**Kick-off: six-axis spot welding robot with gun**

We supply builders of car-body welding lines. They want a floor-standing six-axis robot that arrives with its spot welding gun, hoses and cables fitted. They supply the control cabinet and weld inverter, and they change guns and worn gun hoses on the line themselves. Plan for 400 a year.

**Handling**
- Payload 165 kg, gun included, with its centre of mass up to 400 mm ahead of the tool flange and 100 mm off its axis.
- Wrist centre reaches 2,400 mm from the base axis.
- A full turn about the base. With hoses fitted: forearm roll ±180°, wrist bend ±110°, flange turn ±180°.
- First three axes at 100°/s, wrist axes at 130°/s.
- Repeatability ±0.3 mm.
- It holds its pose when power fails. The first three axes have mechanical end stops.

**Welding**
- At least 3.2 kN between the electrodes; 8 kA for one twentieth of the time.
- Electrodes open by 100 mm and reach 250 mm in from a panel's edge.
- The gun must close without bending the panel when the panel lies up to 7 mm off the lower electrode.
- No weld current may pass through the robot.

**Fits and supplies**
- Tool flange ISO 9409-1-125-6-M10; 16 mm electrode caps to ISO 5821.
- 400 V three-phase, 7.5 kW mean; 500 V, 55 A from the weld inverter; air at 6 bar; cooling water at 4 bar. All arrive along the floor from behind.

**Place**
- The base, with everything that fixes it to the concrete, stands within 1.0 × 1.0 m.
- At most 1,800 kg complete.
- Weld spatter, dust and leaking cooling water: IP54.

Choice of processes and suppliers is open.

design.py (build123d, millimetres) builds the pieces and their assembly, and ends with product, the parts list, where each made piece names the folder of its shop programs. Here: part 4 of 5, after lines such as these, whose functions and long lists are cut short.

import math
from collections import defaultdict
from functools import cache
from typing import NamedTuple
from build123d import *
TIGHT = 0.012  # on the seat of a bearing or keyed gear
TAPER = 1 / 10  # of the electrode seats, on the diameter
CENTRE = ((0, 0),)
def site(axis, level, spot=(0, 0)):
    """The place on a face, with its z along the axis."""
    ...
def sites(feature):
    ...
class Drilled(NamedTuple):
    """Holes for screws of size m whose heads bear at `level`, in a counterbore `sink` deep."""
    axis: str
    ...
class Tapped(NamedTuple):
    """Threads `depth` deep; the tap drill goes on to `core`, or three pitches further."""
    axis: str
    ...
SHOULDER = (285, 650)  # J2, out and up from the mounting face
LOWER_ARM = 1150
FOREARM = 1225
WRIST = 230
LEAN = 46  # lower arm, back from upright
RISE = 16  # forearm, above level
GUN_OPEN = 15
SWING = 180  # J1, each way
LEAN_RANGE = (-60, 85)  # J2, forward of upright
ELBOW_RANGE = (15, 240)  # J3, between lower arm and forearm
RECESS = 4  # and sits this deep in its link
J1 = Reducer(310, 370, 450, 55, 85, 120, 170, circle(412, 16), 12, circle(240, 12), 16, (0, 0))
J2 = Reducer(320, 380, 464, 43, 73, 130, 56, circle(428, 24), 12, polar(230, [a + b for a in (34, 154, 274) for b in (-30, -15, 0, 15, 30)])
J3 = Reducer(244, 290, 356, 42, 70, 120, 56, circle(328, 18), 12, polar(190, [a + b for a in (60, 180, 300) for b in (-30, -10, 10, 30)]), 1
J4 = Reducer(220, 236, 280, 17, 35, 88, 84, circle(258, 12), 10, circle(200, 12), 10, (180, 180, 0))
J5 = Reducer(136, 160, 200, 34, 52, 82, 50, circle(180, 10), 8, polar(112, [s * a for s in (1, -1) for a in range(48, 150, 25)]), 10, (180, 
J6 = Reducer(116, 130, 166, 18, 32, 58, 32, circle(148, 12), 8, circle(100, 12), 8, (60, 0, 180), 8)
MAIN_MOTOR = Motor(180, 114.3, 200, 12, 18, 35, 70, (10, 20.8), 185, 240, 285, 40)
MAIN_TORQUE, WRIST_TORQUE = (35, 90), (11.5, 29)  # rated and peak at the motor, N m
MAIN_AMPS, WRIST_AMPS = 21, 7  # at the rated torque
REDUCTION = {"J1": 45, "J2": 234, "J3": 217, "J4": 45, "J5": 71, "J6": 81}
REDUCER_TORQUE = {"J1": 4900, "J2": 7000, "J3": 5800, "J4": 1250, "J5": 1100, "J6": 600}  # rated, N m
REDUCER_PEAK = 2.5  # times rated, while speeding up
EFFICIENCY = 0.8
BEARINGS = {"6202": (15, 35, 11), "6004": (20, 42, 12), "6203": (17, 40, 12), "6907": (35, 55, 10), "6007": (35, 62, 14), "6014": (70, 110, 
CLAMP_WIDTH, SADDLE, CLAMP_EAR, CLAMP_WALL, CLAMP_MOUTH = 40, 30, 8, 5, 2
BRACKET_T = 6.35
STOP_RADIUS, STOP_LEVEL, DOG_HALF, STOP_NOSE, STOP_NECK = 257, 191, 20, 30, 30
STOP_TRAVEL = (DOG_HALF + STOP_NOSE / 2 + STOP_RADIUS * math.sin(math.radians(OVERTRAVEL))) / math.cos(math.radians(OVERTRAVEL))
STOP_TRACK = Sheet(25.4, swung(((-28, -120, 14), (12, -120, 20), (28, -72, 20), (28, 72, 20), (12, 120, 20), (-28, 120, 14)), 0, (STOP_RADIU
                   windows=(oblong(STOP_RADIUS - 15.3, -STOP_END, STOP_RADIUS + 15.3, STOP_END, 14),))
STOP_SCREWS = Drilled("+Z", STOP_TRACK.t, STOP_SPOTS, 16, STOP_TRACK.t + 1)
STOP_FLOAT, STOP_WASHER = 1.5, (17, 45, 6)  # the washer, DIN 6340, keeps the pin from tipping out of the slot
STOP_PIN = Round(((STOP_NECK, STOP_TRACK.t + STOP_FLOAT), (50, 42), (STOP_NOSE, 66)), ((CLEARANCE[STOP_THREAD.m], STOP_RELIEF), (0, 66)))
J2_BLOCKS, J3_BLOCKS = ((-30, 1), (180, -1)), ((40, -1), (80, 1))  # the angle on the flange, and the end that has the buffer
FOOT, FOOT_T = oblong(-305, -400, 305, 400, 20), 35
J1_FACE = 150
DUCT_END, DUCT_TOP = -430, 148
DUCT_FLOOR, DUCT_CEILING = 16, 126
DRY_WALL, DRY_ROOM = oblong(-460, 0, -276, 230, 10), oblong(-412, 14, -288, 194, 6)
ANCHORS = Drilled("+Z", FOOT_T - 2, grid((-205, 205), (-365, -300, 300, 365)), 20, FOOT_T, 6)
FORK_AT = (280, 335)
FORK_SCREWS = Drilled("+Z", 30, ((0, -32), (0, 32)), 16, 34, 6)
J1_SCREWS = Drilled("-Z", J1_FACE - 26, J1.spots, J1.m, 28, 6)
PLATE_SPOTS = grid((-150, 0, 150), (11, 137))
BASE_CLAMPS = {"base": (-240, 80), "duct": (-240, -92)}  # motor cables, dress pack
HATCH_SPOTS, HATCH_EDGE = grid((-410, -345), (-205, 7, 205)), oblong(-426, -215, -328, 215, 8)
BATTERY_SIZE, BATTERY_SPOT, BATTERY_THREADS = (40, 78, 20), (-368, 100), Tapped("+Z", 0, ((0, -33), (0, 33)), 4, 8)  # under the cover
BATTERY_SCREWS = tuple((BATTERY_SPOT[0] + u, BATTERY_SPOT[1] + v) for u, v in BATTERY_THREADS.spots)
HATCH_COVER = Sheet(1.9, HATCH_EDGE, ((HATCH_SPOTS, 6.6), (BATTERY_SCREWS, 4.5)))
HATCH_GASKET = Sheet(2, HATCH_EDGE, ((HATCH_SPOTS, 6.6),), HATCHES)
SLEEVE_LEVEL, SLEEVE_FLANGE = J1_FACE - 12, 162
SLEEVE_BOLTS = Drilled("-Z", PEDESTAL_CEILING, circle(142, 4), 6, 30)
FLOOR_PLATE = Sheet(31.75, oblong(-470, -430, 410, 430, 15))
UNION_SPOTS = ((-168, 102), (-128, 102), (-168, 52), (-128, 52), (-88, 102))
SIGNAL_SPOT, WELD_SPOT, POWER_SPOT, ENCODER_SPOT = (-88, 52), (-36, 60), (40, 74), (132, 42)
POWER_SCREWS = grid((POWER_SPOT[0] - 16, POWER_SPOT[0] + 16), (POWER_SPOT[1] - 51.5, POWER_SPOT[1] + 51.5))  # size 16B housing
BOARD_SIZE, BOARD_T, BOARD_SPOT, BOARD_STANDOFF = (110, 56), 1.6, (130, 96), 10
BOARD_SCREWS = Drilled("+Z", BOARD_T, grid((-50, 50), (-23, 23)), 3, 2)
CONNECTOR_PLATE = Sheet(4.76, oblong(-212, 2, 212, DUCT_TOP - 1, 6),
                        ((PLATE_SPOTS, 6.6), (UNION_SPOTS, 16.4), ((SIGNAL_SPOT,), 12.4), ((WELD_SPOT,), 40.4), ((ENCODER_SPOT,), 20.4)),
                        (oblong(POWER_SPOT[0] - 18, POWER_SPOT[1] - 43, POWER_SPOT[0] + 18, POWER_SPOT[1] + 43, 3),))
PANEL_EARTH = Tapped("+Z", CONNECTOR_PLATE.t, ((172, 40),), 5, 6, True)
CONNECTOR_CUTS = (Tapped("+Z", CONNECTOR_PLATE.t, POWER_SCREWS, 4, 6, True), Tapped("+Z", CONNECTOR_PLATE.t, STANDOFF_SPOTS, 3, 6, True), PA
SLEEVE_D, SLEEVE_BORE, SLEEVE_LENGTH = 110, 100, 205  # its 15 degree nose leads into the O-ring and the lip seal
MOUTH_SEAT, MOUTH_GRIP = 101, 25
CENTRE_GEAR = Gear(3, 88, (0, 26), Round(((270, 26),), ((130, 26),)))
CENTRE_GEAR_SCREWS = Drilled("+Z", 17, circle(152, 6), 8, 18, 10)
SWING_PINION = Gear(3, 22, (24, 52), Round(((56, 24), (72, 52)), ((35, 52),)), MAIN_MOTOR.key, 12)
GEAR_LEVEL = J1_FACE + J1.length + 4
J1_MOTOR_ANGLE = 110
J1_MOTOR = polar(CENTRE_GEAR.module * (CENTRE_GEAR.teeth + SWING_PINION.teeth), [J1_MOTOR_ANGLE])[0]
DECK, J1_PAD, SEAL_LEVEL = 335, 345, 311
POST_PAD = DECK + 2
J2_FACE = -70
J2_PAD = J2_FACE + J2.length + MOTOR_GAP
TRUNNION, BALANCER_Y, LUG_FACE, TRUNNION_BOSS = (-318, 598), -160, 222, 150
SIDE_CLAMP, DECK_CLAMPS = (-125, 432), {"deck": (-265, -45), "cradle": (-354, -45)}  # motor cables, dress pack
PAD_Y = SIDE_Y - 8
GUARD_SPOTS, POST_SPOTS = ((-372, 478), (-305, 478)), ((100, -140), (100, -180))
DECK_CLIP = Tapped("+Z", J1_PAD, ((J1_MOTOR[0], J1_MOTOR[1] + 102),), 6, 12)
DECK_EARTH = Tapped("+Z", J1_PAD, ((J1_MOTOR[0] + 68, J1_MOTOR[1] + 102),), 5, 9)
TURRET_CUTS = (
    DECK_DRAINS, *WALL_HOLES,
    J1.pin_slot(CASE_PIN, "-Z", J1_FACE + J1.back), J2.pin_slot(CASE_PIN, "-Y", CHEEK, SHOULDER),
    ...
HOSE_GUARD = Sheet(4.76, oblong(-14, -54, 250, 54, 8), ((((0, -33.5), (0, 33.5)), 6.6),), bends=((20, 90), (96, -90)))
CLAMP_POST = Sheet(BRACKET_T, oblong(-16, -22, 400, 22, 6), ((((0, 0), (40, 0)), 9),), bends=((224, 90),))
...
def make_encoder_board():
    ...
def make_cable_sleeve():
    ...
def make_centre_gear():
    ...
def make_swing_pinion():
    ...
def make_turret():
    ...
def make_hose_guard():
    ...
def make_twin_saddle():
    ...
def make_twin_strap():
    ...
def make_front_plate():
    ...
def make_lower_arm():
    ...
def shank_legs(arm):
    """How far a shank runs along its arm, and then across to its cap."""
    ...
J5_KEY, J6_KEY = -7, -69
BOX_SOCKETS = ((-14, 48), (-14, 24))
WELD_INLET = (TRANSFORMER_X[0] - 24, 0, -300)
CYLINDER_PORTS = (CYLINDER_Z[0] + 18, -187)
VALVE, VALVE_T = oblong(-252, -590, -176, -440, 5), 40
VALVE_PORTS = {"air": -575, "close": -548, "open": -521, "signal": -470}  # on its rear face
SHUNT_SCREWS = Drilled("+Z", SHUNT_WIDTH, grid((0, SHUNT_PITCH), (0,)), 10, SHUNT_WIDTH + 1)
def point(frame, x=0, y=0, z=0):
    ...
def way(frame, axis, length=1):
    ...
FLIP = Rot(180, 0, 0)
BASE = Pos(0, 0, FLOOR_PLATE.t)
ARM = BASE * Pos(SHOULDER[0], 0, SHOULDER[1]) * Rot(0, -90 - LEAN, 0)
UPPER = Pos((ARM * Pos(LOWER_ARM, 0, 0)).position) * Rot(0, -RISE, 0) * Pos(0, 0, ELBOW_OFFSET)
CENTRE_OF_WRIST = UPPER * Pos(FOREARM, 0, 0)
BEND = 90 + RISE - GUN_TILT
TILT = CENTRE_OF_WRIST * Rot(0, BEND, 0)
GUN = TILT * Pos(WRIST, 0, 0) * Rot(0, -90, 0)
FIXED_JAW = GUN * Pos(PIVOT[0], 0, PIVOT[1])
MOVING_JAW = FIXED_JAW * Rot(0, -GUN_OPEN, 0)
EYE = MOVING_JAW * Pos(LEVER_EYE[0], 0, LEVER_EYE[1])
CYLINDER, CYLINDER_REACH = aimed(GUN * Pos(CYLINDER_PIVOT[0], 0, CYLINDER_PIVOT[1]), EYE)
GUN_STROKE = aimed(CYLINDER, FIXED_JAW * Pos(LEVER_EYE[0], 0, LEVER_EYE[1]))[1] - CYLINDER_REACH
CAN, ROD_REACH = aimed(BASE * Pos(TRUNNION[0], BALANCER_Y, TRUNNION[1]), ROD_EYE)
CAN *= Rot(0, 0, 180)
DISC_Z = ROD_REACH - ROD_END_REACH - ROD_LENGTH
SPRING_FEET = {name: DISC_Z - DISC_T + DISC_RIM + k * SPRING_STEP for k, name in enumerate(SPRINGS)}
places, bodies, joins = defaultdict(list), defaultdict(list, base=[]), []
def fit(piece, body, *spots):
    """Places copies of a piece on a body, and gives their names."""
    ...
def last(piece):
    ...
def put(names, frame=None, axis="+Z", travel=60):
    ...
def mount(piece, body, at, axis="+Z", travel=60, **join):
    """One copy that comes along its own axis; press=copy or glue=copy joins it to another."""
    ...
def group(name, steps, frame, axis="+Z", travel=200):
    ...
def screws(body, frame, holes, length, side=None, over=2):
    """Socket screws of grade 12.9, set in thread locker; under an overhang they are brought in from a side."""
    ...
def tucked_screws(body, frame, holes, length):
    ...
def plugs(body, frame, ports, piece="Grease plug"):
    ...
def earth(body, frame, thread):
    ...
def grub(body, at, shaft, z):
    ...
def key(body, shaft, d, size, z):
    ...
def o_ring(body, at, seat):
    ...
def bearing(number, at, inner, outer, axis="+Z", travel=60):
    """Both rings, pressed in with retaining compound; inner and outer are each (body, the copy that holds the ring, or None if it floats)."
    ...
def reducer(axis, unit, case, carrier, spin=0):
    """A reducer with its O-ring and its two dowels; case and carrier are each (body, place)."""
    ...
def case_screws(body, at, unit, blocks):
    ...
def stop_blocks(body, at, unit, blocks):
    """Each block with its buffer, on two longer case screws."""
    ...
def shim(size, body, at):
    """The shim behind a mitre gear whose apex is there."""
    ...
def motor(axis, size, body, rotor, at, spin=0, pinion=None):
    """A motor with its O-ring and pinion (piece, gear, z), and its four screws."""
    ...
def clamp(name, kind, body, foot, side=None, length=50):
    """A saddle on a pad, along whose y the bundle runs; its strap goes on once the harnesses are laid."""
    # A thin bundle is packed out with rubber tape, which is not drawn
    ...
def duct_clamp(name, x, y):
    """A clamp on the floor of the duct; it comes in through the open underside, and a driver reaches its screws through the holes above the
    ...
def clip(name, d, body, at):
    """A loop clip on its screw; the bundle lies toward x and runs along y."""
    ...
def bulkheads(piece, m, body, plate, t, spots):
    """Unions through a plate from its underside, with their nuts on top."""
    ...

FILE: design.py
def cross_shaft(body, holder, at):
    """The bearings, shaft, mitre gear and spur gear in a cartridge; holder is (body, copy)."""
    shaft = f"Cross shaft-{len(places['Cross shaft']) + 1}"
    return [bearing("6004", at * Pos(0, 0, -CARTRIDGE_Y[0]), (body, shaft), holder, "-Z"),
            bearing("6004", at * Pos(0, 0, -CARTRIDGE_Y[1] - 12), (body, shaft), holder),
            mount("Cross shaft", body, at * Pos(0, 0, 18), travel=100),
            shim("Small", body, at), *(key(body, "Cross shaft", SMALL_JOURNAL, SMALL_KEY, z) for z in CROSS_KEYS),
            mount("Small mitre gear", body, at, "-Z", press=shaft),
            mount("Wrist gear", body, at * Pos(0, 0, -CARTRIDGE_Y[1]), press=shaft)]


def electrode(body, jaw, holder, arm, side, turned_over):
    """An arm with its shank, water tube, fittings and cap."""
    at = jaw * site("+X", arm[0], (0, arm[1])) * Rot(0, 0, 90)
    tube = jaw * Pos(arm[0] + ARM_LENGTH - SHANK_GRIP, 0, arm[1]) * Rot(turned_over, 0, 0)
    along, across = shank_legs(arm)
    under_screw = SHANK_D - TAPER * (ARM_LENGTH - SHANK_GRUB.spots[0][1] - 2)
    (bar,), (water,) = fit("Electrode arm", body, at), fit(f"{side} water tube", body, tube)
    joins.extend([[bar, holder, "clamp"], [water, bar, "press"]])
    return group(f"{side} electrode", [
        put([bar]), mount(f"{side} shank", body, tube, "+X", press=bar), {"put": [water], "in_place": "threaded"},
        mount("Set screw", body, at * site("-Y", -under_screw / 2 - 10, SHANK_GRUB.spots[0]), travel=15),
        *(plugs(body, at, port, "Hose fitting") for port in (WATER_IN, WATER_OUT)),
        mount("Electrode cap", body, tube * Pos(along, 0, across - CAP_GRIP), travel=20, press=last(f"{side} shank"))], jaw, "+X", 70)


SIDES = (("-Y", -1), ("+Y", 1))


def both_sides(piece, inner, t, travel=40):
    """A plate on each side of the gun."""
    return [put(fit(piece, "gun", GUN * site("-Y", level)), GUN, axis, travel) for axis, level in (("-Y", -inner), ("+Y", inner + t))]


def side_screws(level, spots, m, length):
    return [screws("gun", GUN, Drilled(axis, s * level, spots, m, 0), length) for axis, s in SIDES]


def side_dowels(level, spots, *holders):
    """Dowels across the joint face at this level, on each side of the gun."""
    return [mount("Dowel 10x30", "gun", GUN * site(axis, s * (level - 15), spot), travel=35, press=holder) for (axis, s), holder in zip(SIDES, holders) for spot in spots]


def bushes(piece, body, at, level, holder):
    """A flanged bush from each side; level is the outside of its flange."""
    return [mount(piece, body, at * site(axis, -s * level), "-Z", press=holder) for axis, s in SIDES]


def shunt_end(body, at):
    return [mount("Shunt end", body, at), screws(body, at, SHUNT_SCREWS, 55)]


def pin_end(at, level):
    return [mount("Pivot washer", "rocker", at * site("+Y", level), travel=20), screws("rocker", at, Drilled("+Y", level + PIN_WASHER[2], CENTRE, 12, 0), 20)]


motors, clamps, closing = {}, {}, []
J1_AT = BASE * site("-Z", J1_FACE)
J2_AT = BASE * site("-Y", J2_FACE, SHOULDER)
J3_AT = UPPER * site("-Y", J3_FACE, ELBOW)
J4_AT = UPPER * site("+X", J4_FACE)
J5_AT = TILT * site("-Y", J5_FACE)
J6_AT = TILT * site("+X", J6_FACE)
PANEL = BASE * site("+X", DUCT_END - CONNECTOR_PLATE.t)
BOARD = PANEL * Pos(*BOARD_SPOT, CONNECTOR_PLATE.t + BOARD_STANDOFF)
GUARD = BASE * site("-Y", PAD_Y, (-338.5, GUARD_SPOTS[0][1])) * Rot(0, 0, -90)
POST = BASE * Pos(*POST_SPOTS[0], POST_PAD) * Rot(0, 0, -90)
BRACKET = UPPER * site("-Y", -LOBE_Y, (ELBOW_BRACKET_SPOTS[0][0], 0)) * Rot(0, 0, 180)
STRAP = UPPER * site("-Y", -LOBE_Y, (0, JUNCTION_SPOTS[0][1])) * Rot(0, 0, -90)
JUNCTION = STRAP * JUNCTION_PLATE.flange(1)
TOP = GUN * Pos(0, 0, -ADAPTER_LENGTH)
HORN = TOP * site("+X", TOP_X[1], (0, HORN_SPOTS[0][1])) * Rot(0, 0, 90)
VALVE_AT = GUN * site("-Y", -BRACKET_OUT)
HATCH_AT = BASE * Pos(0, 0, DUCT_TOP + HATCH_GASKET.t - 0.3)
STOP_AT = BASE * Pos(STOP_RADIUS, 0, STOP_LEVEL + STOP_TRACK.t - STOP_PIN.outside[0][1])
EQUALISER_SEATS = [FIXED_JAW * site("+X", EQUALISER_PIN_SPOT[0] - POCKET_FLOOR, (y, EQUALISER_PIN_SPOT[1])) for y in EQUALISER_YS]
# Each shunt: its end on the transformer, the belly of its loop, and the body and place of its other end
UPPER_SHUNT = (GUN * site("+Y", TERMINAL_Y, FRONT_TERMINAL[0]) * Rot(0, 0, 90), GUN * site("+Y", TERMINAL_Y, (172, -500)) * Rot(0, 0, 90),
               "jaw", MOVING_JAW * site("+Y", TERMINAL_Y, LEVER_TERMINAL[0]))
LOWER_SHUNT = (GUN * site("+Y", BUS_Y, TERMINAL_SPOTS[0]), GUN * site("+Y", BUS_Y, (-10, -409)) * Rot(0, 0, 90), "rocker", GUN * site("+Y", BUS_Y, BUS_TERMINAL[0]))
CENTRE_GEAR_SPIN = J1_MOTOR_ANGLE + 180 / CENTRE_GEAR.teeth  # a gap faces the pinion
GEAR_AT = BASE * Pos(0, 0, GEAR_LEVEL) * Rot(0, 0, CENTRE_GEAR_SPIN)
TWIST_SPIN = 180 / SMALL_MITRE[1] - BEND  # the inner shaft, in mesh with the cross shaft
J5_SPIN = BEND + 180 / LARGE_MITRE[1]
J6_SPIN = 180 / SMALL_MITRE[1]


def along_forearm(x, spin=0):
    return UPPER * site("+X", x) * Rot(0, 0, spin)


def swing_steps():
    """The turret lies on its back while the J1 reducer and the base go on."""
    return [
        put(fit("Turret", "turret", BASE)),
        mount("Lip seal", "turret", BASE * Pos(0, 0, SEAL_LEVEL), "-Z", 100, press="Turret-1"),
        *group("J1 reducer", [*reducer("J1", J1, ("turret", J1_AT), ("base", J1_AT), -CENTRE_GEAR_SPIN),
                              mount("Centre gear", "J1 input", GEAR_AT), screws("J1 input", GEAR_AT, CENTRE_GEAR_SCREWS, 30)], J1_AT),
        screws("turret", J1_AT, J1.case_holes(), 50),
        o_ring("base", J1_AT * Pos(0, 0, -6), SLEEVE_D + 4.5),
        *group("base", [
            put(fit("Base", "base", BASE)),
            mount("Cable sleeve", "base", BASE * Pos(0, 0, SLEEVE_LEVEL)), screws("base", BASE, SLEEVE_BOLTS, 25),
            *group("J1 stop", [put(fit("Stop track", "base", BASE * Pos(0, 0, STOP_LEVEL))), mount("Stop pin", "stop pin", STOP_AT),
                               mount("Stop washer", "stop pin", STOP_AT * FLIP), screws("stop pin", STOP_AT, Drilled("-Z", -STOP_WASHER[2], CENTRE, 16, 0), 35)], BASE),
            screws("base", BASE * Pos(0, 0, STOP_LEVEL), STOP_SCREWS, 50)], BASE, "-Z", 220),
        screws("base", BASE, J1_SCREWS, 50),
        mount("Cable mouth", "base", BASE * Pos(0, 0, SLEEVE_LEVEL + SLEEVE_LENGTH - MOUTH_GRIP), travel=40, press="Cable sleeve-1"),
        *(step for name, spot in BASE_CLAMPS.items() for step in duct_clamp(name, *spot)),
        *(step for turn_by in (0, 180) for side in (-1, 1) for at in [BASE * Rot(0, 0, turn_by) * Pos(FORK_AT[0], side * FORK_AT[1], FOOT_T - 2)]
          for step in (mount("Fork bracket", "base", at, "+X"), screws("base", at, FORK_SCREWS, 60))),
        *group("connector panel", [
            put(fit("Connector plate", "base", PANEL)),
            *bulkheads("Weld coupler", 40, "base", PANEL, CONNECTOR_PLATE.t, [WELD_SPOT]),
            *bulkheads("Hose union", 16, "base", PANEL, CONNECTOR_PLATE.t, UNION_SPOTS),
            *bulkheads("Signal coupler", 12, "base", PANEL, CONNECTOR_PLATE.t, [SIGNAL_SPOT]),
            *bulkheads("Encoder coupler", 20, "base", PANEL, CONNECTOR_PLATE.t, [ENCODER_SPOT]),
            mount("Power socket", "base", PANEL * site("-Z", 0, POWER_SPOT)), screws("base", PANEL, Drilled("-Z", -5, POWER_SCREWS, 4, 0), 10),
            plugs("base", PANEL, CONNECTOR_CUTS[1], "Standoff"), *earth("base", PANEL, PANEL_EARTH),
            mount("Encoder board", "base", BOARD), screws("base", BOARD, BOARD_SCREWS, 6)], PANEL, "-Z", 80),
        screws("base", PANEL, Drilled("-Z", 0, PLATE_SPOTS, 6, 0), 16),
        *motor("J1", "Main", "turret", "J1 rotor", BASE * site("-Z", J1_PAD, J1_MOTOR) * Rot(0, 0, 180), -J1_MOTOR_ANGLE, ("Swing pinion", SWING_PINION, 20)),
        *(step for name, spot in DECK_CLAMPS.items() for step in clamp(name, "Hose", "turret", BASE * Pos(*spot, DECK) * Rot(0, 0, 180), "+X")),
        *clip("pad", 22, "turret", BASE * sites(DECK_CLIP)[0] * Rot(0, 0, 90)), *earth("turret", BASE, DECK_EARTH),
        *clamp("side", "Twin", "turret", BASE * site("-Y", PAD_Y, SIDE_CLAMP) * Rot(0, 0, 90)),
        mount("Hose guard", "turret", GUARD), screws("turret", GUARD, Drilled("+Z", HOSE_GUARD.t, HOSE_GUARD.holes[0][0], 6, 0), 16)]


def shoulder_steps():
    plate, bush, cap = CAN * Pos(0, 0, CAN_FRONT), CAN * Pos(0, 0, CAN_FRONT + FRONT_PLATE_T + BUSH_FLANGE) * FLIP, CAN * site("-Z", CAN_REAR - 4)
    pins = [CAN * site(axis, s * (LUG_FACE + 12)) for axis, s in (("+Y", -1), ("-Y", 1))]
    pins = [Pos(at.position) * site("+Y" if at.position.Y < BALANCER_Y else "-Y", 0) for at in pins]
    rod_pin, eye = ARM * site("+Y", LUG_Y[0] - 8, ROD_PIN_SPOT), CAN * Pos(0, 0, ROD_REACH)
    return [
        *group("J2 reducer", reducer("J2", J2, ("turret", J2_AT), ("lower arm", ARM * site("-Y", J2_FACE)), 180), J2_AT, travel=100),
        case_screws("turret", J2_AT, J2, J2_BLOCKS), *stop_blocks("turret", J2_AT, J2, J2_BLOCKS),
        *motor("J2", "Main", "turret", "J2 input", BASE * site("-Y", J2_PAD, SHOULDER) * Rot(0, 0, 180)),
        *(plugs("turret", BASE, cut) for cut in TURRET_CUTS if isinstance(cut, Tapped) and cut.fine),
        mount("Lower arm", "lower arm", ARM, "-Y", 40), screws("lower arm", ARM, J2_SCREWS, 60), plugs("lower arm", ARM, SHOULDER_PLUGS),
        *group("balancer", [
            put(fit("Front plate", "balancer", plate)),
            mount("Rod bush", "balancer", bush, "-Z", 100), screws("balancer", bush, BUSH_SCREWS, 20),
            mount("Wiper", "balancer", bush, "-Z", press="Rod bush-1"), plugs("balancer", bush, BUSH_NIPPLE, "Grease nipple"),
            *(mount(name, "balancer", CAN * Pos(0, 0, SPRING_FEET[name]), "-Z", 400) for name in list(SPRINGS)[::-1]),
            mount("Balancer rod", "balancer rod", CAN * Pos(0, 0, DISC_Z), "-Z", 500),
            mount("Spring disc", "balancer rod", CAN * Pos(0, 0, DISC_Z - DISC_T), "-Z"),
            screws("balancer rod", CAN, Drilled("-Z", DISC_Z - DISC_T, CENTRE, 20, 0), 60),
            mount("Balancer can", "balancer", CAN, "-Z", 520), screws("balancer", plate, FRONT_SCREWS, 30),
            mount("Can cap", "balancer", cap), screws("balancer", cap, CAP_SCREWS, 12),
            *(mount("Trunnion bush", "balancer", CAN * site(axis, s * (CAN_BOSS - 30)), press="Balancer can-1") for axis, s in (("-Y", -1), ("+Y", 1))),
            *group("rod eye", [put(fit("Rod end", "balancer rod", eye) + fit("Rod end ball", "lower arm", eye)),
                               mount("Lock nut M30", "balancer rod", eye * Pos(0, 0, -ROD_END_REACH), "-Z")], eye, travel=60)], CAN, "-Z", 750),
        *(step for at in pins for step in (mount("Trunnion pin", "turret", at, "-Z", 90), screws("turret", at, TRUNNION_SCREWS, 20))),
        mount("Rod pin", "lower arm", rod_pin, "-Z", 120), screws("lower arm", rod_pin, ROD_PIN_SCREWS, 20),
        mount("Clamp post", "turret", POST, "+X", 300), screws("turret", POST, Drilled("+Z", BRACKET_T, CLAMP_POST.holes[0][0], 8, 0), 20, "+Y"),
        *clamp("post", "Twin", "turret", POST * CLAMP_POST.flange(1) * site("-Z", 0, (POST_CLAMP, 0)), length=45),
        *(step for piece, y, t, spots, length in (("Shoulder cover", SHOULDER_COVER_Y, COVER_T, SHOULDER_COVER_SPOTS, 12),
                                                  ("Shoulder guard", HUB_FACE, CONNECTOR_PLATE.t, GUARD_PLATE_SPOTS, 16),
                                                  ("Arm cover", ARM_FACE, COVER_T, ARM_COVER_SPOTS, 12))
          for step in (mount(piece, "lower arm", ARM * site("-Y", y)), screws("lower arm", ARM, Drilled("-Y", y - t, spots, 6, 0), length))),
        *(step for name, spot in zip(("low", "high"), ARM_CLAMPS) for step in clamp(name, "Twin", "lower arm", ARM * site("-Y", ARM_PAD, spot) * Rot(0, 0, 90)))]


def elbow_steps():
    return [
        *group("elbow", [
            put(fit("Elbow housing", "upper arm", UPPER)),
            *group("J3 reducer", reducer("J3", J3, ("upper arm", J3_AT), ("lower arm", ARM * site("-Y", J3_FACE, (LOWER_ARM, 0)))), J3_AT, travel=100),
            case_screws("upper arm", J3_AT, J3, J3_BLOCKS)], UPPER, "+Y", 100),
        screws("lower arm", ARM, J3_SCREWS, 110), plugs("lower arm", ARM, ARM_PLUG),
        *motor("J3", "Main", "upper arm", "J3 input", UPPER * site("-Y", J3_PAD, ELBOW)), plugs("upper arm", UPPER, J3_PLUGS)]


def wrist_steps():
    """The wrist with its two long shafts, built on a bench."""
    wrist, to_elbow = CENTRE_OF_WRIST, CENTRE_OF_WRIST * site("-X", 0)
    trunnion, sleeve, cover = wrist * site("-Y", CARTRIDGE_Y[0]), TILT * site("-Y", CARTRIDGE_Y[0], (SIDE_X, 0)), TILT * site("-Y", NEAR_CHEEK)
    idler, far_cover, flange = TILT * site("-Y", -92, (IDLER_X, 0)), TILT * site("+Y", J5_FACE + J5.back), TILT * site("+X", J6_FACE - RECESS)
    return [
        put(fit("Wrist body", "forearm", wrist)),
        *group("wrist shafts", [
            put(fit("Bend shaft", "bend shaft", along_forearm(BEND_SHAFT_X[0]))),
            mount("Steady bush", "bend shaft", along_forearm(STEADY_X), travel=480, glue="Bend shaft-1"), mount("Large shim", "bend shaft", along_forearm(FOREARM - 94 - SHIM)),
            bearing("6007", along_forearm(FOREARM - 94), ("bend shaft", "Bend shaft-1"), ("forearm", "Wrist body-1")),
            shim("Large", "bend shaft", to_elbow), key("bend shaft", "Bend shaft", BEND_JOURNAL, BEND_KEY, BEND_KEYS[1]),
            mount("Large mitre gear", "bend shaft", to_elbow, "-Z", press="Bend shaft-1"),
            *group("inner shaft", [
                put(fit("Twist shaft", "twist shaft", along_forearm(TWIST_SHAFT_X[0], TWIST_SPIN))), mount("Small shim", "twist shaft", along_forearm(FOREARM - 48 - SHIM)),
                bearing("6203", along_forearm(FOREARM - 48), ("twist shaft", "Twist shaft-1"), ("bend shaft", "Large mitre gear-1")),
                shim("Small", "twist shaft", to_elbow), key("twist shaft", "Twist shaft", SMALL_JOURNAL, SMALL_KEY, TWIST_KEYS[1]),
                mount("Small mitre gear", "twist shaft", to_elbow * Rot(0, 0, -TWIST_SPIN), "-Z", press="Twist shaft-1")], wrist, "+X", 1000)], wrist, "+X", 1100),
        *(plugs("forearm", wrist, port) for port in HEAD_PLUGS),
        mount("Tilt housing", "wrist", TILT, "+X", 220), *(plugs("wrist", TILT, port) for port in BARREL_PLUGS),
        *group("J5 reducer", [*reducer("J5", J5, ("wrist", J5_AT), ("forearm", wrist * site("-Y", J5_FACE)), J5_SPIN),
                              shim("Large", "J5 input", TILT * site("+Y", 0)), key("J5 input", "J5 reducer input", BEND_JOURNAL, BEND_KEY, J5_KEY),
                              mount("Large mitre gear", "J5 input", TILT * site("+Y", 0) * Rot(0, 0, -J5_SPIN), "-Z", press="J5 reducer input-1")], J5_AT, "-Z", 120),
        screws("forearm", wrist * site("-Y", J5_FACE), J5_SCREWS, 80),
        mount("Reducer cover", "wrist", far_cover), screws("wrist", far_cover, REDUCER_COVER_SCREWS, 40), plugs("wrist", far_cover, REDUCER_PLUG),
        # The trunnion takes its large bearing on the bench, and is then pushed into the tilt housing by that bearing's outer ring.
        *group("cross cartridge", [put(fit("Wrist trunnion", "forearm", trunnion)),
                                   bearing("6820", wrist * site("-Y", SUPPORT_Y), ("forearm", "Wrist trunnion-1"), ("wrist", "Tilt housing-1"), "-Z"),
                                   *cross_shaft("cross shaft", ("forearm", "Wrist trunnion-1"), TILT * site("-Y", 0) * Rot(0, 0, 180))], trunnion, travel=120),
        screws("forearm", trunnion, WRIST_TRUNNION_SCREWS, 30),
        *group("side cartridge", [put(fit("Bearing sleeve", "wrist", sleeve)),
                                  *cross_shaft("side shaft", ("wrist", "Bearing sleeve-1"), TILT * site("-Y", 0, (SIDE_X, 0)))], sleeve, travel=120),
        screws("wrist", sleeve, SLEEVE_SCREWS, 12),
        *(mount("Dowel 6x16", "wrist", TILT * site("-Y", NEAR_CHEEK + 10, spot), press="Tilt housing-1") for spot in COVER_DOWELS),
        *group("gear cover", [
            put(fit("Wrist cover", "wrist", cover)),
            mount("Idler pin", "wrist", idler * Pos(0, 0, 3), "-Z", press="Wrist cover-1"),
            bearing("6202", idler * Pos(0, 0, 3), ("wrist", "Idler pin-1"), ("idler", "Idler gear-1"), "-Z"),
            mount("Idler gear", "idler", idler, "-Z")], cover, travel=60),
        screws("wrist", cover, COVER_SCREWS, 20), plugs("wrist", cover, COVER_PLUG),
        *group("J6 reducer", [*reducer("J6", J6, ("wrist", J6_AT), ("gun", J6_AT), J6_SPIN),
                              shim("Small", "J6 input", TILT * site("+X", SIDE_X)), key("J6 input", "J6 reducer input", SMALL_JOURNAL, SMALL_KEY, J6_KEY),
                              mount("Small mitre gear", "J6 input", TILT * site("+X", SIDE_X) * Rot(0, 0, J6_SPIN), "-Z", press="J6 reducer input-1")], J6_AT, travel=100),
        screws("wrist", J6_AT, J6.case_holes(), 25),
        mount("Tool flange", "gun", flange), screws("gun", flange, FLANGE_SCREWS, 20),
        mount("Dowel 10x20", "gun", TILT * site("+X", WRIST - 10, TOOL_DOWEL[0]), press="Tool flange-1")]

def forearm_steps():
    """The long shafts are backed through the open front of the wrist while their rear ends are fitted; the end cap follows."""
    wheel, bend_wheel, hub = along_forearm(ROLL_WHEEL_X, 180), along_forearm(BEND_WHEEL_X), along_forearm(BEND_WHEEL_X - SHIM, TWIST_SPIN) * FLIP
    rear = lambda x, y: UPPER * site("+X", x, (y, 0)) * Rot(0, 0, 90)
    return [
        *group("forearm", [
            put(fit("Drum", "upper arm", UPPER)),
            mount("Dowel 10x20", "upper arm", UPPER * site("-X", CASE_FACE + 10, DRUM_DOWEL[0]), press="Drum-1"),
            *group("J4 reducer", reducer("J4", J4, ("upper arm", J4_AT), ("forearm", J4_AT), 180), J4_AT, travel=80),
            screws("upper arm", J4_AT, J4.case_holes(), 35),
            *group("roll shaft", [
                put(fit("Roll shaft", "J4 input", wheel)),
                bearing("6014", along_forearm(CASE_FACE), ("J4 input", "Roll shaft-1"), ("upper arm", "Drum-1"), "-Z", 80),
                *(key("J4 input", "Roll shaft", d, ROLL_KEY, z) for d, z in zip((70, 60), ROLL_KEYS)),
                mount("Roll wheel", "J4 input", wheel, "-Z", press="Roll shaft-1"), grub("J4 input", wheel, 70 + TIGHT, ROLL_WHEEL.grub)], UPPER, "-X", 300),
            mount("Forearm", "forearm", UPPER, "+X"), *tucked_screws("forearm", UPPER, FOREARM_SCREWS, 40),
            mount("Dowel 10x20", "forearm", UPPER * site("+X", COLLAR_END - 10, WRIST_DOWEL[0]), press="Forearm-1"),
            *group("wrist", wrist_steps(), UPPER, "+X", 850),
            *tucked_screws("forearm", CENTRE_OF_WRIST, WRIST_SCREWS, 40),
            mount("Large shim", "bend shaft", wheel * Pos(0, 0, BEARINGS["6907"][2]), "-Z", 100),
            bearing("6907", wheel, ("bend shaft", "Bend shaft-1"), ("J4 input", None), "-Z", 100),
            key("bend shaft", "Bend shaft", BEND_JOURNAL, BEND_KEY, BEND_KEYS[0]),
            mount("Bend wheel", "bend shaft", bend_wheel, "-Z", 100, press="Bend shaft-1"), grub("bend shaft", bend_wheel, BEND_JOURNAL + TIGHT, BEND_WHEEL.grub),
            mount("Small shim", "twist shaft", bend_wheel * Pos(0, 0, BEARINGS["6203"][2]), "-Z"),
            bearing("6203", bend_wheel, ("twist shaft", "Twist shaft-1"), ("bend shaft", None), "-Z"),
            mount("Small shim", "twist shaft", bend_wheel * FLIP), key("twist shaft", "Twist shaft", SMALL_JOURNAL, SMALL_KEY, TWIST_KEYS[0]),
            mount("Shaft hub", "twist shaft", hub), grub("twist shaft", hub, SMALL_JOURNAL + TIGHT, SHAFT_HUB.grub),
            mount("Coupling disc", "twist shaft", along_forearm(COUPLING_X + MOTOR_HUB.blank.length, TWIST_SPIN), "-Z"),
            mount("End cap", "forearm", CENTRE_OF_WRIST * site("+X", HEAD_FRONT), travel=100, press="Wrist body-1")],
            UPPER, "+X", 200),
        *tucked_screws("upper arm", UPPER, DRUM_SCREWS, 100), plugs("upper arm", UPPER, CASE_PLUG), plugs("upper arm", UPPER, DRUM_PLUG),
        *motor("J4", "Wrist", "upper arm", "J4 rotor", rear(WRIST_PAD, MOTOR_PITCH), 90, ("Roll pinion", ROLL_PINION, 15)),
        *motor("J5", "Wrist", "upper arm", "J5 rotor", rear(WRIST_PAD, -MOTOR_PITCH), -90, ("Bend pinion", BEND_PINION, 9)),
        *motor("J6", "Wrist", "upper arm", "twist shaft", rear(TWIST_PAD, 0), TWIST_SPIN - 90, ("Motor hub", MOTOR_HUB, COUPLING_X - TWIST_PAD)),
        *stop_blocks("upper arm", J3_AT, J3, J3_BLOCKS),
        mount("Junction box", "upper arm", UPPER * Pos(*BOX_AT), "-Y", 10), screws("upper arm", UPPER, Drilled("-Y", BOX_AT[1] - 4, BOX_SPOTS, 6, 0), 16),
        mount("Elbow bracket", "upper arm", BRACKET), screws("upper arm", BRACKET, Drilled("+Z", BRACKET_T, ELBOW_BRACKET.holes[0][0], 8, 0), 16),
        *group("junction", [put(fit("Junction plate", "upper arm", STRAP)),
                            *bulkheads("Weld coupler", 40, "upper arm", JUNCTION, BRACKET_T, JUNCTION_WELD),
                            *bulkheads("Hose union", 16, "upper arm", JUNCTION, BRACKET_T, JUNCTION_UNIONS)], STRAP, travel=60),
        screws("upper arm", STRAP, Drilled("+Z", BRACKET_T, JUNCTION_PLATE.holes[0][0], 8, 0), 16),
        *clamp("elbow", "Twin", "upper arm", BRACKET * ELBOW_BRACKET.flange(2) * Pos(*ELBOW_CLAMP, BRACKET_T) * Rot(0, 0, 90 + ELBOW_CLAMP_ANGLE), length=45),
        *(step for name, d, at in zip(("near", "far"), (28, 22), sites(LOBE_CLIPS)) for step in clip(name, d, "upper arm", UPPER * at * Rot(0, 0, 180))),
        *clamp("drum", "Hose", "upper arm", UPPER * site("+Y", DRUM_PAD, (DRUM_CLAMP, 0)) * Rot(0, 0, 90)),
        *clamp("collar", "Hose", "forearm", UPPER * site("+Y", COLLAR_PAD, (COLLAR_CLAMP, 0)) * Rot(0, 0, 90))]


def rocker_steps():
    """The lower arm's holder, the lever with its cylinder and the equaliser between the two brackets."""
    pins, under_heads = [FIXED_JAW * Pos(x, 0, z) for x, z in HOLDER_PINS], BUS_Y - BUS_BAR.t
    clevis = EYE * site("-Y", CLEVIS_HALF + CLEVIS_HEAD)
    return [
        put(fit("Cylinder bracket", "rocker", GUN * site("-Y", -BRACKET_HALF))),
        *(mount("Holder pin", "rocker", at * site("+Y", -BRACKET_OUT - 6), "-Z", 120) for at in pins),
        *group("holder", [
            put(fit("Fixed holder", "rocker", FIXED_JAW)), *(step for at in pins for step in bushes("Pivot bush", "rocker", at, BRACKET_HALF, "Fixed holder-1")),
            mount("Bus bar", "rocker", GUN * site("-Y", BUS_Y)), screws("rocker", FIXED_JAW, Drilled("-Y", under_heads, BUS_SPOTS, 10, 0), 25),
            mount("Shunt foot", "rocker", LOWER_SHUNT[-1]), screws("rocker", GUN, Drilled("-Y", under_heads, BUS_TERMINAL, 10, 0), 30)], GUN, "+Y", 120),
        *group("lever", [
            put(fit("Moving lever", "jaw", MOVING_JAW)), *bushes("Pivot bush", "jaw", MOVING_JAW, BRACKET_HALF - HOLDER_HUB + LEVER_HUB, "Moving lever-1"),
            *bushes("Eye bush", "jaw", EYE, EYE_HALF + EYE_FLANGE, "Moving lever-1"),
            put(fit("Cylinder barrel", "cylinder", CYLINDER) + fit("Cylinder rod", "piston", CYLINDER), CYLINDER, "-Z", 100),
            mount("Clevis pin", "piston", clevis, "-Z", 70), mount("E clip", "piston", clevis * Pos(0, 0, CLIP_AT), "+X", 30)], GUN, "+Y", 100),
        *group("equaliser", [
            put(fit("Equaliser pin", "gun", FIXED_JAW * site("+Y", -EQUALISER_PIN.length / 2, EQUALISER_PIN_SPOT))),
            put(fit("Equaliser spring", "gun", *EQUALISER_SEATS), GUN, "+X"),
            mount("Equaliser stud", "rocker", FIXED_JAW * site("+Y", -EQUALISER_STUD.length / 2, EQUALISER_STUD_SPOT) * Rot(0, 0, 180), "-X", press="Cylinder bracket-1")], GUN, "+Y", 100),
        mount("Cylinder bracket", "rocker", GUN * site("-Y", BRACKET_OUT), "-Z", press="Equaliser stud-1"),
        *(mount("Cylinder bush", "rocker", GUN * site(axis, s * BRACKET_HALF, CYLINDER_PIVOT), press=f"Cylinder bracket-{k}") for k, (axis, s) in enumerate(SIDES, 1)),
        *(step for at in pins for step in pin_end(at, BRACKET_OUT))]


def gun_steps():
    return [
        mount("Gun adapter", "gun", GUN * Pos(0, 0, -ADAPTER_LENGTH - 5), "-Z"), mount("Dowel 10x20", "gun", TOP * site("-Z", 10, GUN_DOWEL[0]), press="Gun adapter-1"),
        mount("Gun top plate", "gun", TOP, "-Z"), screws("gun", TOP, GUN_SCREWS, 160),
        mount("Hose horn", "gun", HORN), screws("gun", HORN, Drilled("+Z", BRACKET_T, HOSE_HORN.holes[0][0], 8, 0), 20),
        *clamp("horn", "Hose", "gun", HORN * HOSE_HORN.flange(1) * site("-Z", 0, (HORN_CLAMP, 0)) * Rot(0, 0, 90), length=45),
        *both_sides("Gun cheek", TOP_HALF, GUN_CHEEK.t), *side_dowels(TOP_HALF, TOP_PINS, "Gun top plate-1", "Gun top plate-1"),
        *side_screws(TOP_HALF + GUN_CHEEK.t, TOP_SPOTS, 10, 35),
        *group("gun", [
            put(fit("Transformer", "gun", GUN)), plugs("gun", GUN, TRANSFORMER_PORTS, "Hose fitting"),
            *group("rocker", rocker_steps(), GUN, "-Z", 100), *shunt_end("gun", LOWER_SHUNT[0]),
            *(step for (axis, s), level in zip(SIDES, (-LEG_HALF, TRANSFORMER_HALF)) for step in group(f"leg {axis}", [
                mount("Gun leg", "gun", GUN * site("-Y", level), press="Equaliser pin-1"),
                mount("Leg bush", "gun", FIXED_JAW * site(axis, s * (LEG_HALF - LEG_BUSH.outside[0][1])), "-Z", press=last("Gun leg"))], GUN, axis, 40)),
            mount("Pivot pin", "rocker", FIXED_JAW * site("+Y", -PIN_HALF - 6), "-Z", 170), *pin_end(FIXED_JAW, PIN_HALF),
            *both_sides("Gun side plate", TRANSFORMER_HALF, GUN_SIDE.t), *side_screws(TOP_HALF, SIDE_SPOTS, 10, 30),
            *side_dowels(TRANSFORMER_HALF, LEG_PINS, "Gun leg-1", "Gun leg-2"), *side_screws(TOP_HALF, LEG_SPOTS, 10, 35),
            *electrode("rocker", FIXED_JAW, "Fixed holder-1", LOWER_ARM_AT, "Lower", 0), screws("rocker", FIXED_JAW, HOLDER_SCREWS, 45),
            *electrode("jaw", MOVING_JAW, "Moving lever-1", UPPER_ARM_AT, "Upper", 180), screws("jaw", MOVING_JAW, LEVER_SCREWS, 45),
            *shunt_end("gun", UPPER_SHUNT[0]), *shunt_end("jaw", UPPER_SHUNT[-1]),
            mount("Valve", "rocker", VALVE_AT), screws("rocker", VALVE_AT, Drilled("+Z", VALVE_T, VALVE_SPOTS, 6, 0), 50)], GUN, "-Z", 100),
        *side_dowels(TOP_HALF, CHEEK_PINS, "Gun cheek-1", "Gun cheek-2"), *side_screws(TOP_HALF + GUN_CHEEK.t, CHEEK_SPOTS, 10, 50),
        *clip("gun", 25, "gun", GUN * site("+Y", TOP_HALF, GUN_CLIP.spots[0]) * Rot(0, 0, 90)),
        *clip("near leg", 18, "gun", GUN * site("-Y", -TRANSFORMER_HALF, LEG_CLIP) * Rot(0, 0, -90)),
        *clip("far leg", 18, "gun", GUN * site("+Y", TRANSFORMER_HALF, LEG_CLIP) * Rot(0, 0, 90))]


# The connector plate, and those flanges and covers of the grease rooms that have no O-ring, are laid in liquid gasket
order = [*swing_steps(), *shoulder_steps(), *elbow_steps(), *forearm_steps(), *gun_steps()]
UNWIRED = order[-1]["put"][0]
order += [{"put": fit("Grommet", "base", BASE * site("+X", DRY_ROOM[1][0], (BASE_CLAMPS["base"][1], DUCT_FLOOR + SADDLE))), "in_place": "opened"},
          *closing, mount("Hatch gasket", "base", BASE * Pos(0, 0, DUCT_TOP)),
          *group("hatch", [put(fit("Hatch cover", "base", HATCH_AT)), mount("Battery", "base", HATCH_AT * Pos(*BATTERY_SPOT), "-Z"),
                           screws("base", HATCH_AT, Drilled("+Z", HATCH_COVER.t, BATTERY_SCREWS, 4, 0), 8)], BASE, travel=60),
          screws("base", HATCH_AT, Drilled("+Z", HATCH_COVER.t, HATCH_SPOTS, 6, 0), 12),
          mount("Floor plate", "base", Location(), "-Z"), *tucked_screws("base", BASE, ANCHORS, 60)]


# ---------------------------------------------------------------- joints and drives
def hinge(name, on, moves, frame, axis, limits=None, **more):
    return {"name": name, "type": "hinge", "on": on, "moves": moves, "at": point(frame), "axis": way(frame, axis), **({"range": limits} if limits else {}), **more}


def couple(follows, drive, ratio, follower, driver, **more):
    return {"follows": follows, "drive": drive, "ratio": ratio, "between": [follower, driver], **more}


ELBOW_ANGLE = 90 - LEAN + RISE  # between lower arm and forearm
# The ranges are the controller's, with the hoses on; bare, J6 turns a whole turn each way. The stops of J1, J2 and J3 lie just beyond them.
J2_RANGE, J3_RANGE = [LEAN + a for a in LEAN_RANGE], [a - ELBOW_ANGLE for a in ELBOW_RANGE]
joints = [
    hinge("J1", "base", "turret", J1_AT, "-Z", [-SWING, SWING]),
    hinge("J2", "turret", "lower arm", J2_AT, "-Z", J2_RANGE),
    hinge("J3", "lower arm", "upper arm", J3_AT, "+Z", J3_RANGE),
    hinge("J4", "upper arm", "forearm", J4_AT, "+Z", [-200, 200]),
    hinge("J5", "forearm", "wrist", J5_AT, "-Z", [-125 - BEND, 125 - BEND]),
    hinge("J6", "wrist", "gun", J6_AT, "+Z", [-210, 210]),
    hinge("J1 input", "turret", "J1 input", GEAR_AT, "+Z"),
    hinge("J1 rotor", "turret", "J1 rotor", motors["J1"][1], "-Z"),
    hinge("J2 input", "turret", "J2 input", motors["J2"][1], "-Z"),
    hinge("J3 input", "upper arm", "J3 input", motors["J3"][1], "+Z"),
    hinge("J4 input", "upper arm", "J4 input", along_forearm(CASE_FACE), "+Z"),
    hinge("J4 rotor", "upper arm", "J4 rotor", motors["J4"][1], "+Z"),
    hinge("J5 input", "wrist", "J5 input", J5_AT, "-Z"),
    hinge("bend shaft", "forearm", "bend shaft", along_forearm(FOREARM - 77), "+Z"),
    hinge("J5 rotor", "upper arm", "J5 rotor", motors["J5"][1], "+Z"),
    hinge("J6 input", "wrist", "J6 input", J6_AT, "+Z"),
    hinge("side shaft", "wrist", "side shaft", TILT * Pos(SIDE_X, -60, 0), "+Y"),
    hinge("idler", "wrist", "idler", TILT * Pos(IDLER_X, -100, 0), "+Y"),
    hinge("cross shaft", "wrist", "cross shaft", TILT * Pos(0, -60, 0), "+Y"),  # its bearings sit in the forearm's trunnion, on the same axis
    hinge("twist shaft", "upper arm", "twist shaft", motors["J6"][1], "+Z"),
    hinge("balancer swing", "turret", "balancer", CAN, "+Y", [-5, 36]),
    hinge("balancer stroke", "balancer", "balancer rod", CAN * Pos(0, 0, CAN_FRONT), "+Z", [-90, 140], type="slide"),
    hinge("J1 stop", "base", "stop pin", STOP_AT, "+Y", [-STOP_TRAVEL, STOP_TRAVEL], type="slide"),
    hinge("equaliser", "gun", "rocker", FIXED_JAW, "-Y", [0, FLOAT]),
    hinge("jaw", "rocker", "jaw", FIXED_JAW, "+Y", [0, GUN_OPEN]),
    hinge("cylinder swing", "rocker", "cylinder", CYLINDER, "+Y", [-5, 5]),
    hinge("gun stroke", "cylinder", "piston", CYLINDER, "+Z", [0, GUN_STROKE], type="slide")]
FIRST_STAGE = {"J1": CENTRE_GEAR.teeth / SWING_PINION.teeth, "J4": ROLL_WHEEL.teeth / ROLL_PINION.teeth, "J5": BEND_WHEEL.teeth / BEND_PINION.teeth}
# The J5 motor also turns with J4, and the J6 motor with J4 and J5; each couple names its own axis only
couples = [
    *(couple(f"{axis} input", axis, sense * REDUCTION[axis], f"{axis} reducer input-1", f"{axis} reducer carrier-1", unit=True)
      for axis, sense in zip(REDUCTION, (-1, 1, -1, 1, -1, 1))),
    couple("J1 rotor", "J1 input", -FIRST_STAGE["J1"], "Swing pinion-1", "Centre gear-1"),
    couple("J4 rotor", "J4 input", -FIRST_STAGE["J4"], "Roll pinion-1", "Roll wheel-1"),
    couple("bend shaft", "J5 input", 1 - 1 / REDUCTION["J5"], "Large mitre gear-1", "Large mitre gear-2"),
    couple("J5 rotor", "bend shaft", -FIRST_STAGE["J5"], "Bend pinion-1", "Bend wheel-1"),
    couple("side shaft", "J6 input", 1, "Small mitre gear-3", "Small mitre gear-4"),
    couple("idler", "side shaft", -WRIST_GEAR.teeth / IDLER_GEAR.teeth, "Idler gear-1", "Wrist gear-2"),
    couple("cross shaft", "idler", -IDLER_GEAR.teeth / WRIST_GEAR.teeth, "Wrist gear-1", "Idler gear-1"),
    couple("twist shaft", "cross shaft", -1, "Small mitre gear-1", "Small mitre gear-2")]
# Each drive gives the lesser of what its motor and its reducer do; the balancer adds 2300 N m to J2 at 30 degrees forward, 5500 at 60 and 7400 at 85,
# which leaves its drive 6083 N m at most with 165 kg at 400 mm from the flange.
drives = [{"joint": axis, "by": [motors[axis][2], motors[axis][5]], "speed": speed, "brake": True, **coupled,
           **{kind: math.floor(min(torque * REDUCTION[axis] * FIRST_STAGE.get(axis, 1) * EFFICIENCY, times * REDUCER_TORQUE[axis]))
              for kind, torque, times in zip(("rated", "peak"), torques, (1, REDUCER_PEAK))}}
          for axis, torques, speed, coupled in (("J1", MAIN_TORQUE, 110, {}), ("J2", MAIN_TORQUE, 102, {}), ("J3", MAIN_TORQUE, 110, {}), ("J4", WRIST_TORQUE, 175, {}),
                                                ("J5", WRIST_TORQUE, 150, {"with": "J4"}), ("J6", WRIST_TORQUE, 240, {"with": "J5"}))]
drives.append({"joint": "gun stroke", "by": ["Cylinder barrel-1", "Cylinder rod-1"], "rated": CYLINDER_FORCE, "peak": CYLINDER_FORCE, "speed": 300})

# ---------------------------------------------------------------- wiring and hoses
# The cabinet is left out; its supplies reach the connector plate:
#   400 V from six servo drives, 21 A (J1 to J3; 55 A for seconds) and 7 A (J4 to J6; 18 A), and a 24 V 1.2 A output for each brake: power socket, one cable a motor.
#   Earth: a core to each motor and to the transformer, and a wire each to the base and the turret. The cabinet fuses every rail.
#   5 V 1 A and six serial lines for the encoders: encoder coupler, encoder board (2 A fuse), one cable an encoder.
#   3.6 V 0.3 mA for their turn counts while the cabinet is off: the battery, good for over two years of that; a second header takes the new one first.
#   500 V 55 A from the weld inverter: weld couplers, transformer, whose thermal switch stops the inverter.
#   24 V 0.2 A for the valve: signal coupler, junction box.
#   Cooling water at 4 bar in two circuits, and air at 6 bar: hose unions. The cell's stop buttons cut the drives and the inverter, and the brakes close.
def encoder_nets(axis):
    return "+5V", "GND", f"{axis}_DP", f"{axis}_DN", "BAT", "GND"


TRUNK_NETS = ("+5V_IN", "GND", *(net for axis in REDUCTION for net in encoder_nets(axis)[2:4]))
HOSES = {"flow 1": ("blue", 16), "flow 2": ("blue", 16), "return 1": ("red", 16), "return 2": ("red", 16), "air": ("black", 10)}


def end(copy, by, at=(0, 0, 0), out="+Z", **more):
    """A plug or fitting on a copy, in that piece's coordinates."""
    piece, number = copy.rsplit("-", 1)
    frame = places[piece][int(number) - 1]
    return {"on": copy, "by": by, "at": point(frame, *at), "out": way(frame, out), **more}


def holds(*names, bore=0):
    return {name: {"by": clamps[name][0], "at": point(clamps[name][1][bore]), "along": way(clamps[name][1][bore], "+Y")} for name in names}


def breakout(frame, at, along):
    return {"at": point(frame, *at), "along": way(frame, along)}


def led(frame, *points):
    return [point(frame, *p) for p in points]


def cable(kind, start, stop, nets, colours, amps, first=1):
    cores = zip(nets, colours.split(), amps)
    return {"kind": kind, "from": start, "to": stop, "cores": [[net, str(first + k), str(k + 1), colour, load] for k, (net, colour, load) in enumerate(cores)]}


def hose(start, stop, colour, d):
    return {"kind": f"{colour} PU hose", "d": d, "colour": colour, "from": start, "to": stop}


def weld_cables(start, stop):
    """Three sheathed single cores, and the pair for the transformer's thermal switch."""
    cables = (("1x16", [("WELD_U", "1", "black", 55)]), ("1x16", [("WELD_V", "2", "black", 55)]), ("1x16", [("PE", "3", "green-yellow", 0)]),
              ("2x0.5", [("HOT_A", "4", "white", 0.1), ("HOT_B", "5", "brown", 0.1)]))
    return [{"kind": f"{size} robot cable", "from": start, "to": stop, "cores": [[net, pin, pin, colour, amps] for net, pin, colour, amps in cores]} for size, cores in cables]


def sleeved(*via):
    return {"via": list(via), "cover": "sleeve"}


def valve_cable(start, stop):
    return cable("4x0.34 robot cable", start, stop, ("+24V", "SPARE", "0V", "CLOSE"), "brown white blue black", (0.2, 0, 0.2, 0.2))


def motor_harness():
    """Like the dress pack, it rises through J1 to a tall loop behind the balancer, whose length takes the twist."""
    ends = {"power": end("Power socket-1", "heavy-duty 40", (0, 0, -14), "-Z", on="Connector plate-1", drawn="Power socket-1", amps=40, mm2=6, fitted_in_place=True),
            "base earth": end("Earth screw-1", "ring M5", out="+Y"), "turret earth": end("Earth screw-2", "ring M5", out="+Y")}
    cables = []
    for k, (axis, (unit, _, _, brake, encoder, _)) in enumerate(motors.items()):
        keyed = "by the length of its branch and a numbered sleeve"
        ends[f"{axis} motor"] = end(brake, f"M{unit.plug} 6", unit.power_socket(), keyed=keyed)
        ends[f"{axis} encoder"] = end(encoder, "M12 8", unit.encoder_socket(), keyed=keyed)
        ends[f"{axis} board"] = {"board": "Encoder board-1", "ref": axis, "keyed": keyed}
        cores, amps = ("4x6+2x1", MAIN_AMPS) if unit is MAIN_MOTOR else ("4x1.5+2x0.5", WRIST_AMPS)
        nets = [f"{axis}_{net}" for net in ("U", "V", "PE", "BRAKE", "BRAKE_0V", "W")]
        cables += [cable(f"{cores} screened robot cable", "power", f"{axis} motor", nets, "brown black green-yellow red blue grey", (amps, amps, 0, 1.2, 1.2, amps), 6 * k + 1),
                   cable("6x0.14 screened robot cable", f"{axis} board", f"{axis} encoder", encoder_nets(axis), "red black white violet orange grey", (0.15, 0.15, 0.02, 0.02, 0, 0))]
    return {"name": "Motors", "after": UNWIRED, "ends": ends, "cables": cables,
            "wires": [["PE", f"power.{pin}", f"{link} earth.1", "4 mm2 green-yellow flex"] for pin, link in ((37, "base"), (38, "turret"))],
            "holds": {**holds("base", "deck", "pad", "side", "post", "low", "high", "elbow", "near", "far"),
                      "fork": breakout(BASE, (-110, -40, 362), "+Y"), "middle": breakout(UPPER, (222, -70, 100), "+Y"), "roll": breakout(UPPER, (230, 35, 104), "+Y")},
            "runs": [
                ["power", 195, "base"], ["power", 175, "base earth"], ["pad", 80, "turret earth"], *([f"{axis} board", 195, "base"] for axis in motors),
                sleeved("base", 1400, *led(BASE, (-90, 45, 60), (-22, 10, 170), (-22, 10, 340), (-25, 22, 520), (-125, 45, 610), (-235, 120, 540), (-265, 175, 435), (-265, 80, 368)), "deck"),
                ["deck", 300, *led(BASE, (-190, -155, 355)), "fork"],
                ["fork", 280, *led(BASE, (-150, 70, 360)), "J1 motor"], ["fork", 340, *led(BASE, (-175, 110, 380)), "J1 encoder"],
                ["fork", 450, *led(BASE, (-185, 120, 360), (-170, 250, 360)), "pad"],
                ["pad", 490, *led(BASE, (70, 235, 400), (105, 115, 550)), "J2 motor"], ["pad", 475, *led(BASE, (70, 275, 410), (150, 240, 580)), "J2 encoder"],
                ["deck", 455, *led(BASE, (-288, -240, 365), (-280, -350, 380), (-220, -408, 400)), "side"],
                ["side", 227, "post"],
                ["post", 745, *led(BASE, (275, -410, 425), (355, -395, 570), (285, -365, 715)), "low"],
                ["low", 655, *led(ARM, (400, -345, 2), (505, -300, 2), (600, -258, 2), (690, -270, 2), (770, -325, 2)), "high"],
                ["high", 805, *led(BASE, (-450, -350, 1315), (-570, -350, 1345), (-622, -350, 1440), (-590, -350, 1580)), "elbow"],
                ["elbow", 310, *led(UPPER, (175, -340, 35), (220, -270, 75)), "near"],
                ["elbow", 340, *led(UPPER, (160, -330, 40), (212, -200, 80)), "J5 motor"], ["near", 150, "J5 encoder"],
                ["near", 115, "middle"], ["middle", 155, "J6 motor"], ["middle", 245, *led(UPPER, (130, 25, 95)), "J6 encoder"],
                ["middle", 106, "roll"], ["roll", 113, "J4 motor"], ["roll", 185, "J4 encoder"], ["roll", 147, "far"],
                ["far", 550, *led(UPPER, (232, 265, 20), (215, 200, -110), (160, 85, -190)), "J3 motor"],
                ["far", 500, *led(UPPER, (232, 265, 20), (215, 230, -130), (150, 205, -255)), "J3 encoder"]]}


def encoder_trunk():
    colours = ["red", "black", *["white", "violet"] * len(motors)]
    return {"name": "Encoder trunk", "after": "Encoder board-1",
            "ends": {"board": {"board": "Encoder board-1", "ref": "J7"}, "coupler": end("Encoder coupler-1", "M23 17", (0, 0, -28), "-Z")},
            "runs": [{"via": ["board", 200, *led(BASE, (-345, 150, 112), (-310, 155, 75)), "coupler"], "cover": "twisted"}],
            "wires": [[net, f"board.{pin}", f"coupler.{pin}", f"AWG24 {colour}", 1 if pin < 3 else 0.02] for pin, (net, colour) in enumerate(zip(TRUNK_NETS, colours), 1)]}


def battery_lead():
    return {"name": "Battery lead", "after": "Hatch gasket-1",
            "ends": {"board": {"board": "Encoder board-1", "ref": "J8"}, "pack": end("Battery-1", "lead", (0, BATTERY_SIZE[1] / 2, -12), "+Y")},
            "runs": [{"via": ["board", 130, "pack"], "cover": "twisted"}],
            "wires": [["CELL_1", "board.1", "pack.1", "AWG24 red", 0.001], ["GND", "board.2", "pack.2", "AWG24 black", 0.001]]}


def dress_pack():
    """From the connector plate to the junction under the drum."""
    ends = {"weld": end("Weld coupler-1", "M40 6", (0, 0, -28), "-Z"), "weld up": end("Weld coupler-2", "M40 6", (0, 0, 28)),
            "signal": end("Signal coupler-1", "M12 4", (0, 0, -28), "-Z"), "signal up": end("Junction box-1", "M12 4", (BOX_SIZE[0] + 12, *BOX_SOCKETS[0]), "+X")}
    for k, name in enumerate(HOSES, 1):
        ends[name], ends[f"{name} up"] = end(f"Hose union-{k}", "fitting", (0, 0, -28), "-Z"), end(f"Hose union-{k + len(HOSES)}", "fitting", (0, 0, 28))
    return {"name": "Dress pack", "after": UNWIRED, "ends": ends, "holds": {**holds("duct", "cradle"), **holds("side", "post", "low", "high", "elbow", bore=1)},
            "cables": [*weld_cables("weld", "weld up"), valve_cable("signal", "signal up"), *(hose(name, f"{name} up", *kind) for name, kind in HOSES.items())],
            "runs": [
                *([name, length, "duct"] for name, length in zip(("weld", "signal", *HOSES), (106, 135, 205, 190, 195, 180, 185))),
                sleeved("duct", 1560, *led(BASE, (-70, -50, 55), (18, -5, 170), (20, 0, 340), (20, 22, 540), (-120, 45, 660), (-285, 135, 580), (-345, 205, 450), (-354, 90, 370)), "cradle"),
                ["cradle", 530, *led(BASE, (-350, -240, 372), (-330, -360, 400), (-240, -420, 440)), "side"],
                ["side", 227, "post"],
                ["post", 645, *led(BASE, (255, -410, 465), (315, -395, 570), (254, -365, 690)), "low"],
                ["low", 632, "high"],
                ["high", 830, *led(BASE, (-450, -350, 1270), (-585, -350, 1295), (-668, -365, 1410), (-610, -400, 1530)), "elbow"],
                sleeved("elbow", 355, *led(UPPER, (250, -345, 5)), "weld up"),
                *(["elbow", length, *led(UPPER, (250, -345, 5)), f"{name} up"] for name, length in zip(HOSES, (490, 485, 445, 500, 470))),
                ["elbow", 605, *led(UPPER, (250, -340, -20), (345, -215, -45), (372, -122, -112), (425, -70, -170)), "signal up"]]}


def gun_section():
    """From the junction along the far side of the forearm to the gun; it is changed alone."""
    fitting = lambda k: end(f"Hose fitting-{k}", "fitting", (0, 0, 24))
    port = lambda name, by="fitting": end("Valve-1", by, (-264, VALVE_PORTS[name], VALVE_T / 2), "-X")
    ends = {"weld": end("Weld coupler-2", "M40 6", (0, 0, -28), "-Z"), "weld end": end("Transformer-1", "M40 6", WELD_INLET, "-X"),
            "signal": end("Junction box-1", "M12 4", (BOX_SIZE[0] + 12, *BOX_SOCKETS[1]), "+X"), "signal end": port("signal", "M12 4"),
            **{name: end(f"Hose union-{k}", "fitting", (0, 0, -28), "-Z") for k, name in enumerate(HOSES, len(HOSES) + 1)},
            "flow 1 end": fitting(1), "return 1 end": fitting(4), "flow 2 end": fitting(5), "return 2 end": fitting(6), "air end": port("air")}
    link = lambda name, start, stop, run, *kind: {"name": name, "ends": {"a": start, "b": stop}, "runs": [["a", *run, "b"]], "cables": [hose("a", "b", *kind)]}
    cylinder = [end("Cylinder barrel-1", "fitting", (CYLINDER_SQUARE / 2 + 10, 0, z), "+X") for z in CYLINDER_PORTS]
    return [
        {"name": "Gun section", "after": UNWIRED, "ends": ends,
         "holds": {**holds("drum", "collar", "horn", "gun"), "under": breakout(UPPER, (400, 110, -340), "+Y"), "front": breakout(GUN, (240, 70, -245), "-X")},
         "cables": [*weld_cables("weld", "weld end"), valve_cable("signal", "signal end"), *(hose(name, f"{name} end", *kind) for name, kind in HOSES.items())],
         "runs": [
             sleeved("weld", 225, "under"), ["signal", 235, "under"], *([name, 320, "under"] for name in HOSES),
             ["under", 515, *led(UPPER, (370, 240, -250), (355, 230, -90)), "drum"],
             sleeved("drum", 720, *led(UPPER, (690, 400, 0)), "collar"),
             sleeved("collar", 1400, *led(UPPER, (1080, 260, -50)), *led(GUN, (-130, 510, -10), (60, 470, -50), (110, 110, -80)), "horn"),
             sleeved("horn", 300, *led(GUN, (335, 30, -150)), "front"),
             ["front", 175, "flow 1 end"],
             ["front", 975, *led(GUN, (160, 90, -380), (135, 70, -650), (125, 55, -850), (135, -30, -885), (170, -110, -845)), "return 1 end"],
             ["front", 590, *led(GUN, (195, -20, -320), (235, -135, -450), (235, -135, -560)), "return 2 end"],
             ["front", 455, *led(GUN, (205, 75, -340), (210, 120, -500)), "flow 2 end"],
             ["front", 405, *led(GUN, (110, 125, -300)), "gun"],
             sleeved("gun", 560, *led(GUN, (-330, 120, -260), (-480, 110, -250), (-520, 45, -285)), "weld end"),
             ["gun", 575, *led(GUN, (-270, 100, -430), (-320, 30, -560), (-365, -75, -530)), "signal end"],
             ["gun", 570, *led(GUN, (-290, 100, -420), (-350, 30, -580), (-335, -55, -585)), "air end"]]},
        {"name": "Lower arm water", "ends": {"a": fitting(2), "b": fitting(3)}, "holds": holds("near leg", "far leg"), "cables": [hose("a", "b", *HOSES["flow 1"])],
         "runs": [["a", 670, *led(GUN, (200, -30, -345), (215, -35, -440), (170, -70, -600), (120, -90, -720)), "near leg"], ["near leg", 430, *led(GUN, (-130, -70, -780), (-165, 0, -770), (-130, 70, -780)), "far leg"],
                  ["far leg", 310, *led(GUN, (180, 130, -810)), "b"]]},
        link("Closing air", port("close"), cylinder[0], [295, *led(GUN, (-440, -30, -550))], "black", 8),
        link("Opening air", port("open"), cylinder[1], [185, *led(GUN, (-360, -40, -530))], "black", 8)]

def supply_hose(k, name):
    """Lies on the floor behind the base."""
    y, z = UNION_SPOTS[k]
    far = {"by": "open", "at": point(BASE, -760, 1.5 * y + 0.6 * z - 210, 8 - FLOOR_PLATE.t), "out": (0.5, 0.87, 0)}
    return {"name": f"Supply {name}", "ends": {"a": end(f"Hose union-{k + 1}", "fitting", (0, 0, 28)), "b": far},
            "runs": [["a", 435, *led(BASE, (-620, y - 50, z / 2)), "b"]], "cables": [hose("a", "b", *HOSES[name])]}


def foils(start, belly, body, stop):
    neck = SHUNT_PITCH + SHUNT_END / 2
    return [{"d": SHUNT_T, "finish": "copper", "through": [["gun", point(start, neck, 0, z), way(start, "+X")], ["gun", point(belly, z=z), way(belly, "+X")],
                                                           [body, point(stop, neck, 0, z), way(stop, "-X")]]}
            for z in (SHUNT_T / 2, SHUNT_WIDTH / 2, SHUNT_WIDTH - SHUNT_T / 2)]


harnesses = [motor_harness(), encoder_trunk(), battery_lead(), dress_pack(), *gun_section(), *(supply_hose(k, name) for k, name in enumerate(HOSES))]


def copies(name, shape):
    return [at * shape for at in places[name]]


if __name__ == "__main__":
    assembly = Compound(children=[
        *copies("Turret", make_turret()),  # Turret
        *copies("Centre gear", make_centre_gear()),  # Centre gear
        *copies("Cable sleeve", make_cable_sleeve()),  # Cable sleeve
        *copies("Base", make_base()),  # Base
        *copies("Twin strap", make_twin_strap()),  # Twin strap
        *copies("Twin saddle", make_twin_saddle()),  # Twin saddle
        *copies("Fork bracket", make_fork_bracket()),  # Fork bracket
        *copies("Connector plate", make_connector_plate()),  # Connector plate
        *copies("Encoder board", make_encoder_board()),  # Encoder board
        *copies("Swing pinion", make_swing_pinion()),  # Swing pinion
        *copies("Hose guard", make_hose_guard()),  # Hose guard
        *copies("Lower arm", make_lower_arm()),  # Lower arm
        *copies("Front plate", make_front_plate()),  # Front plate
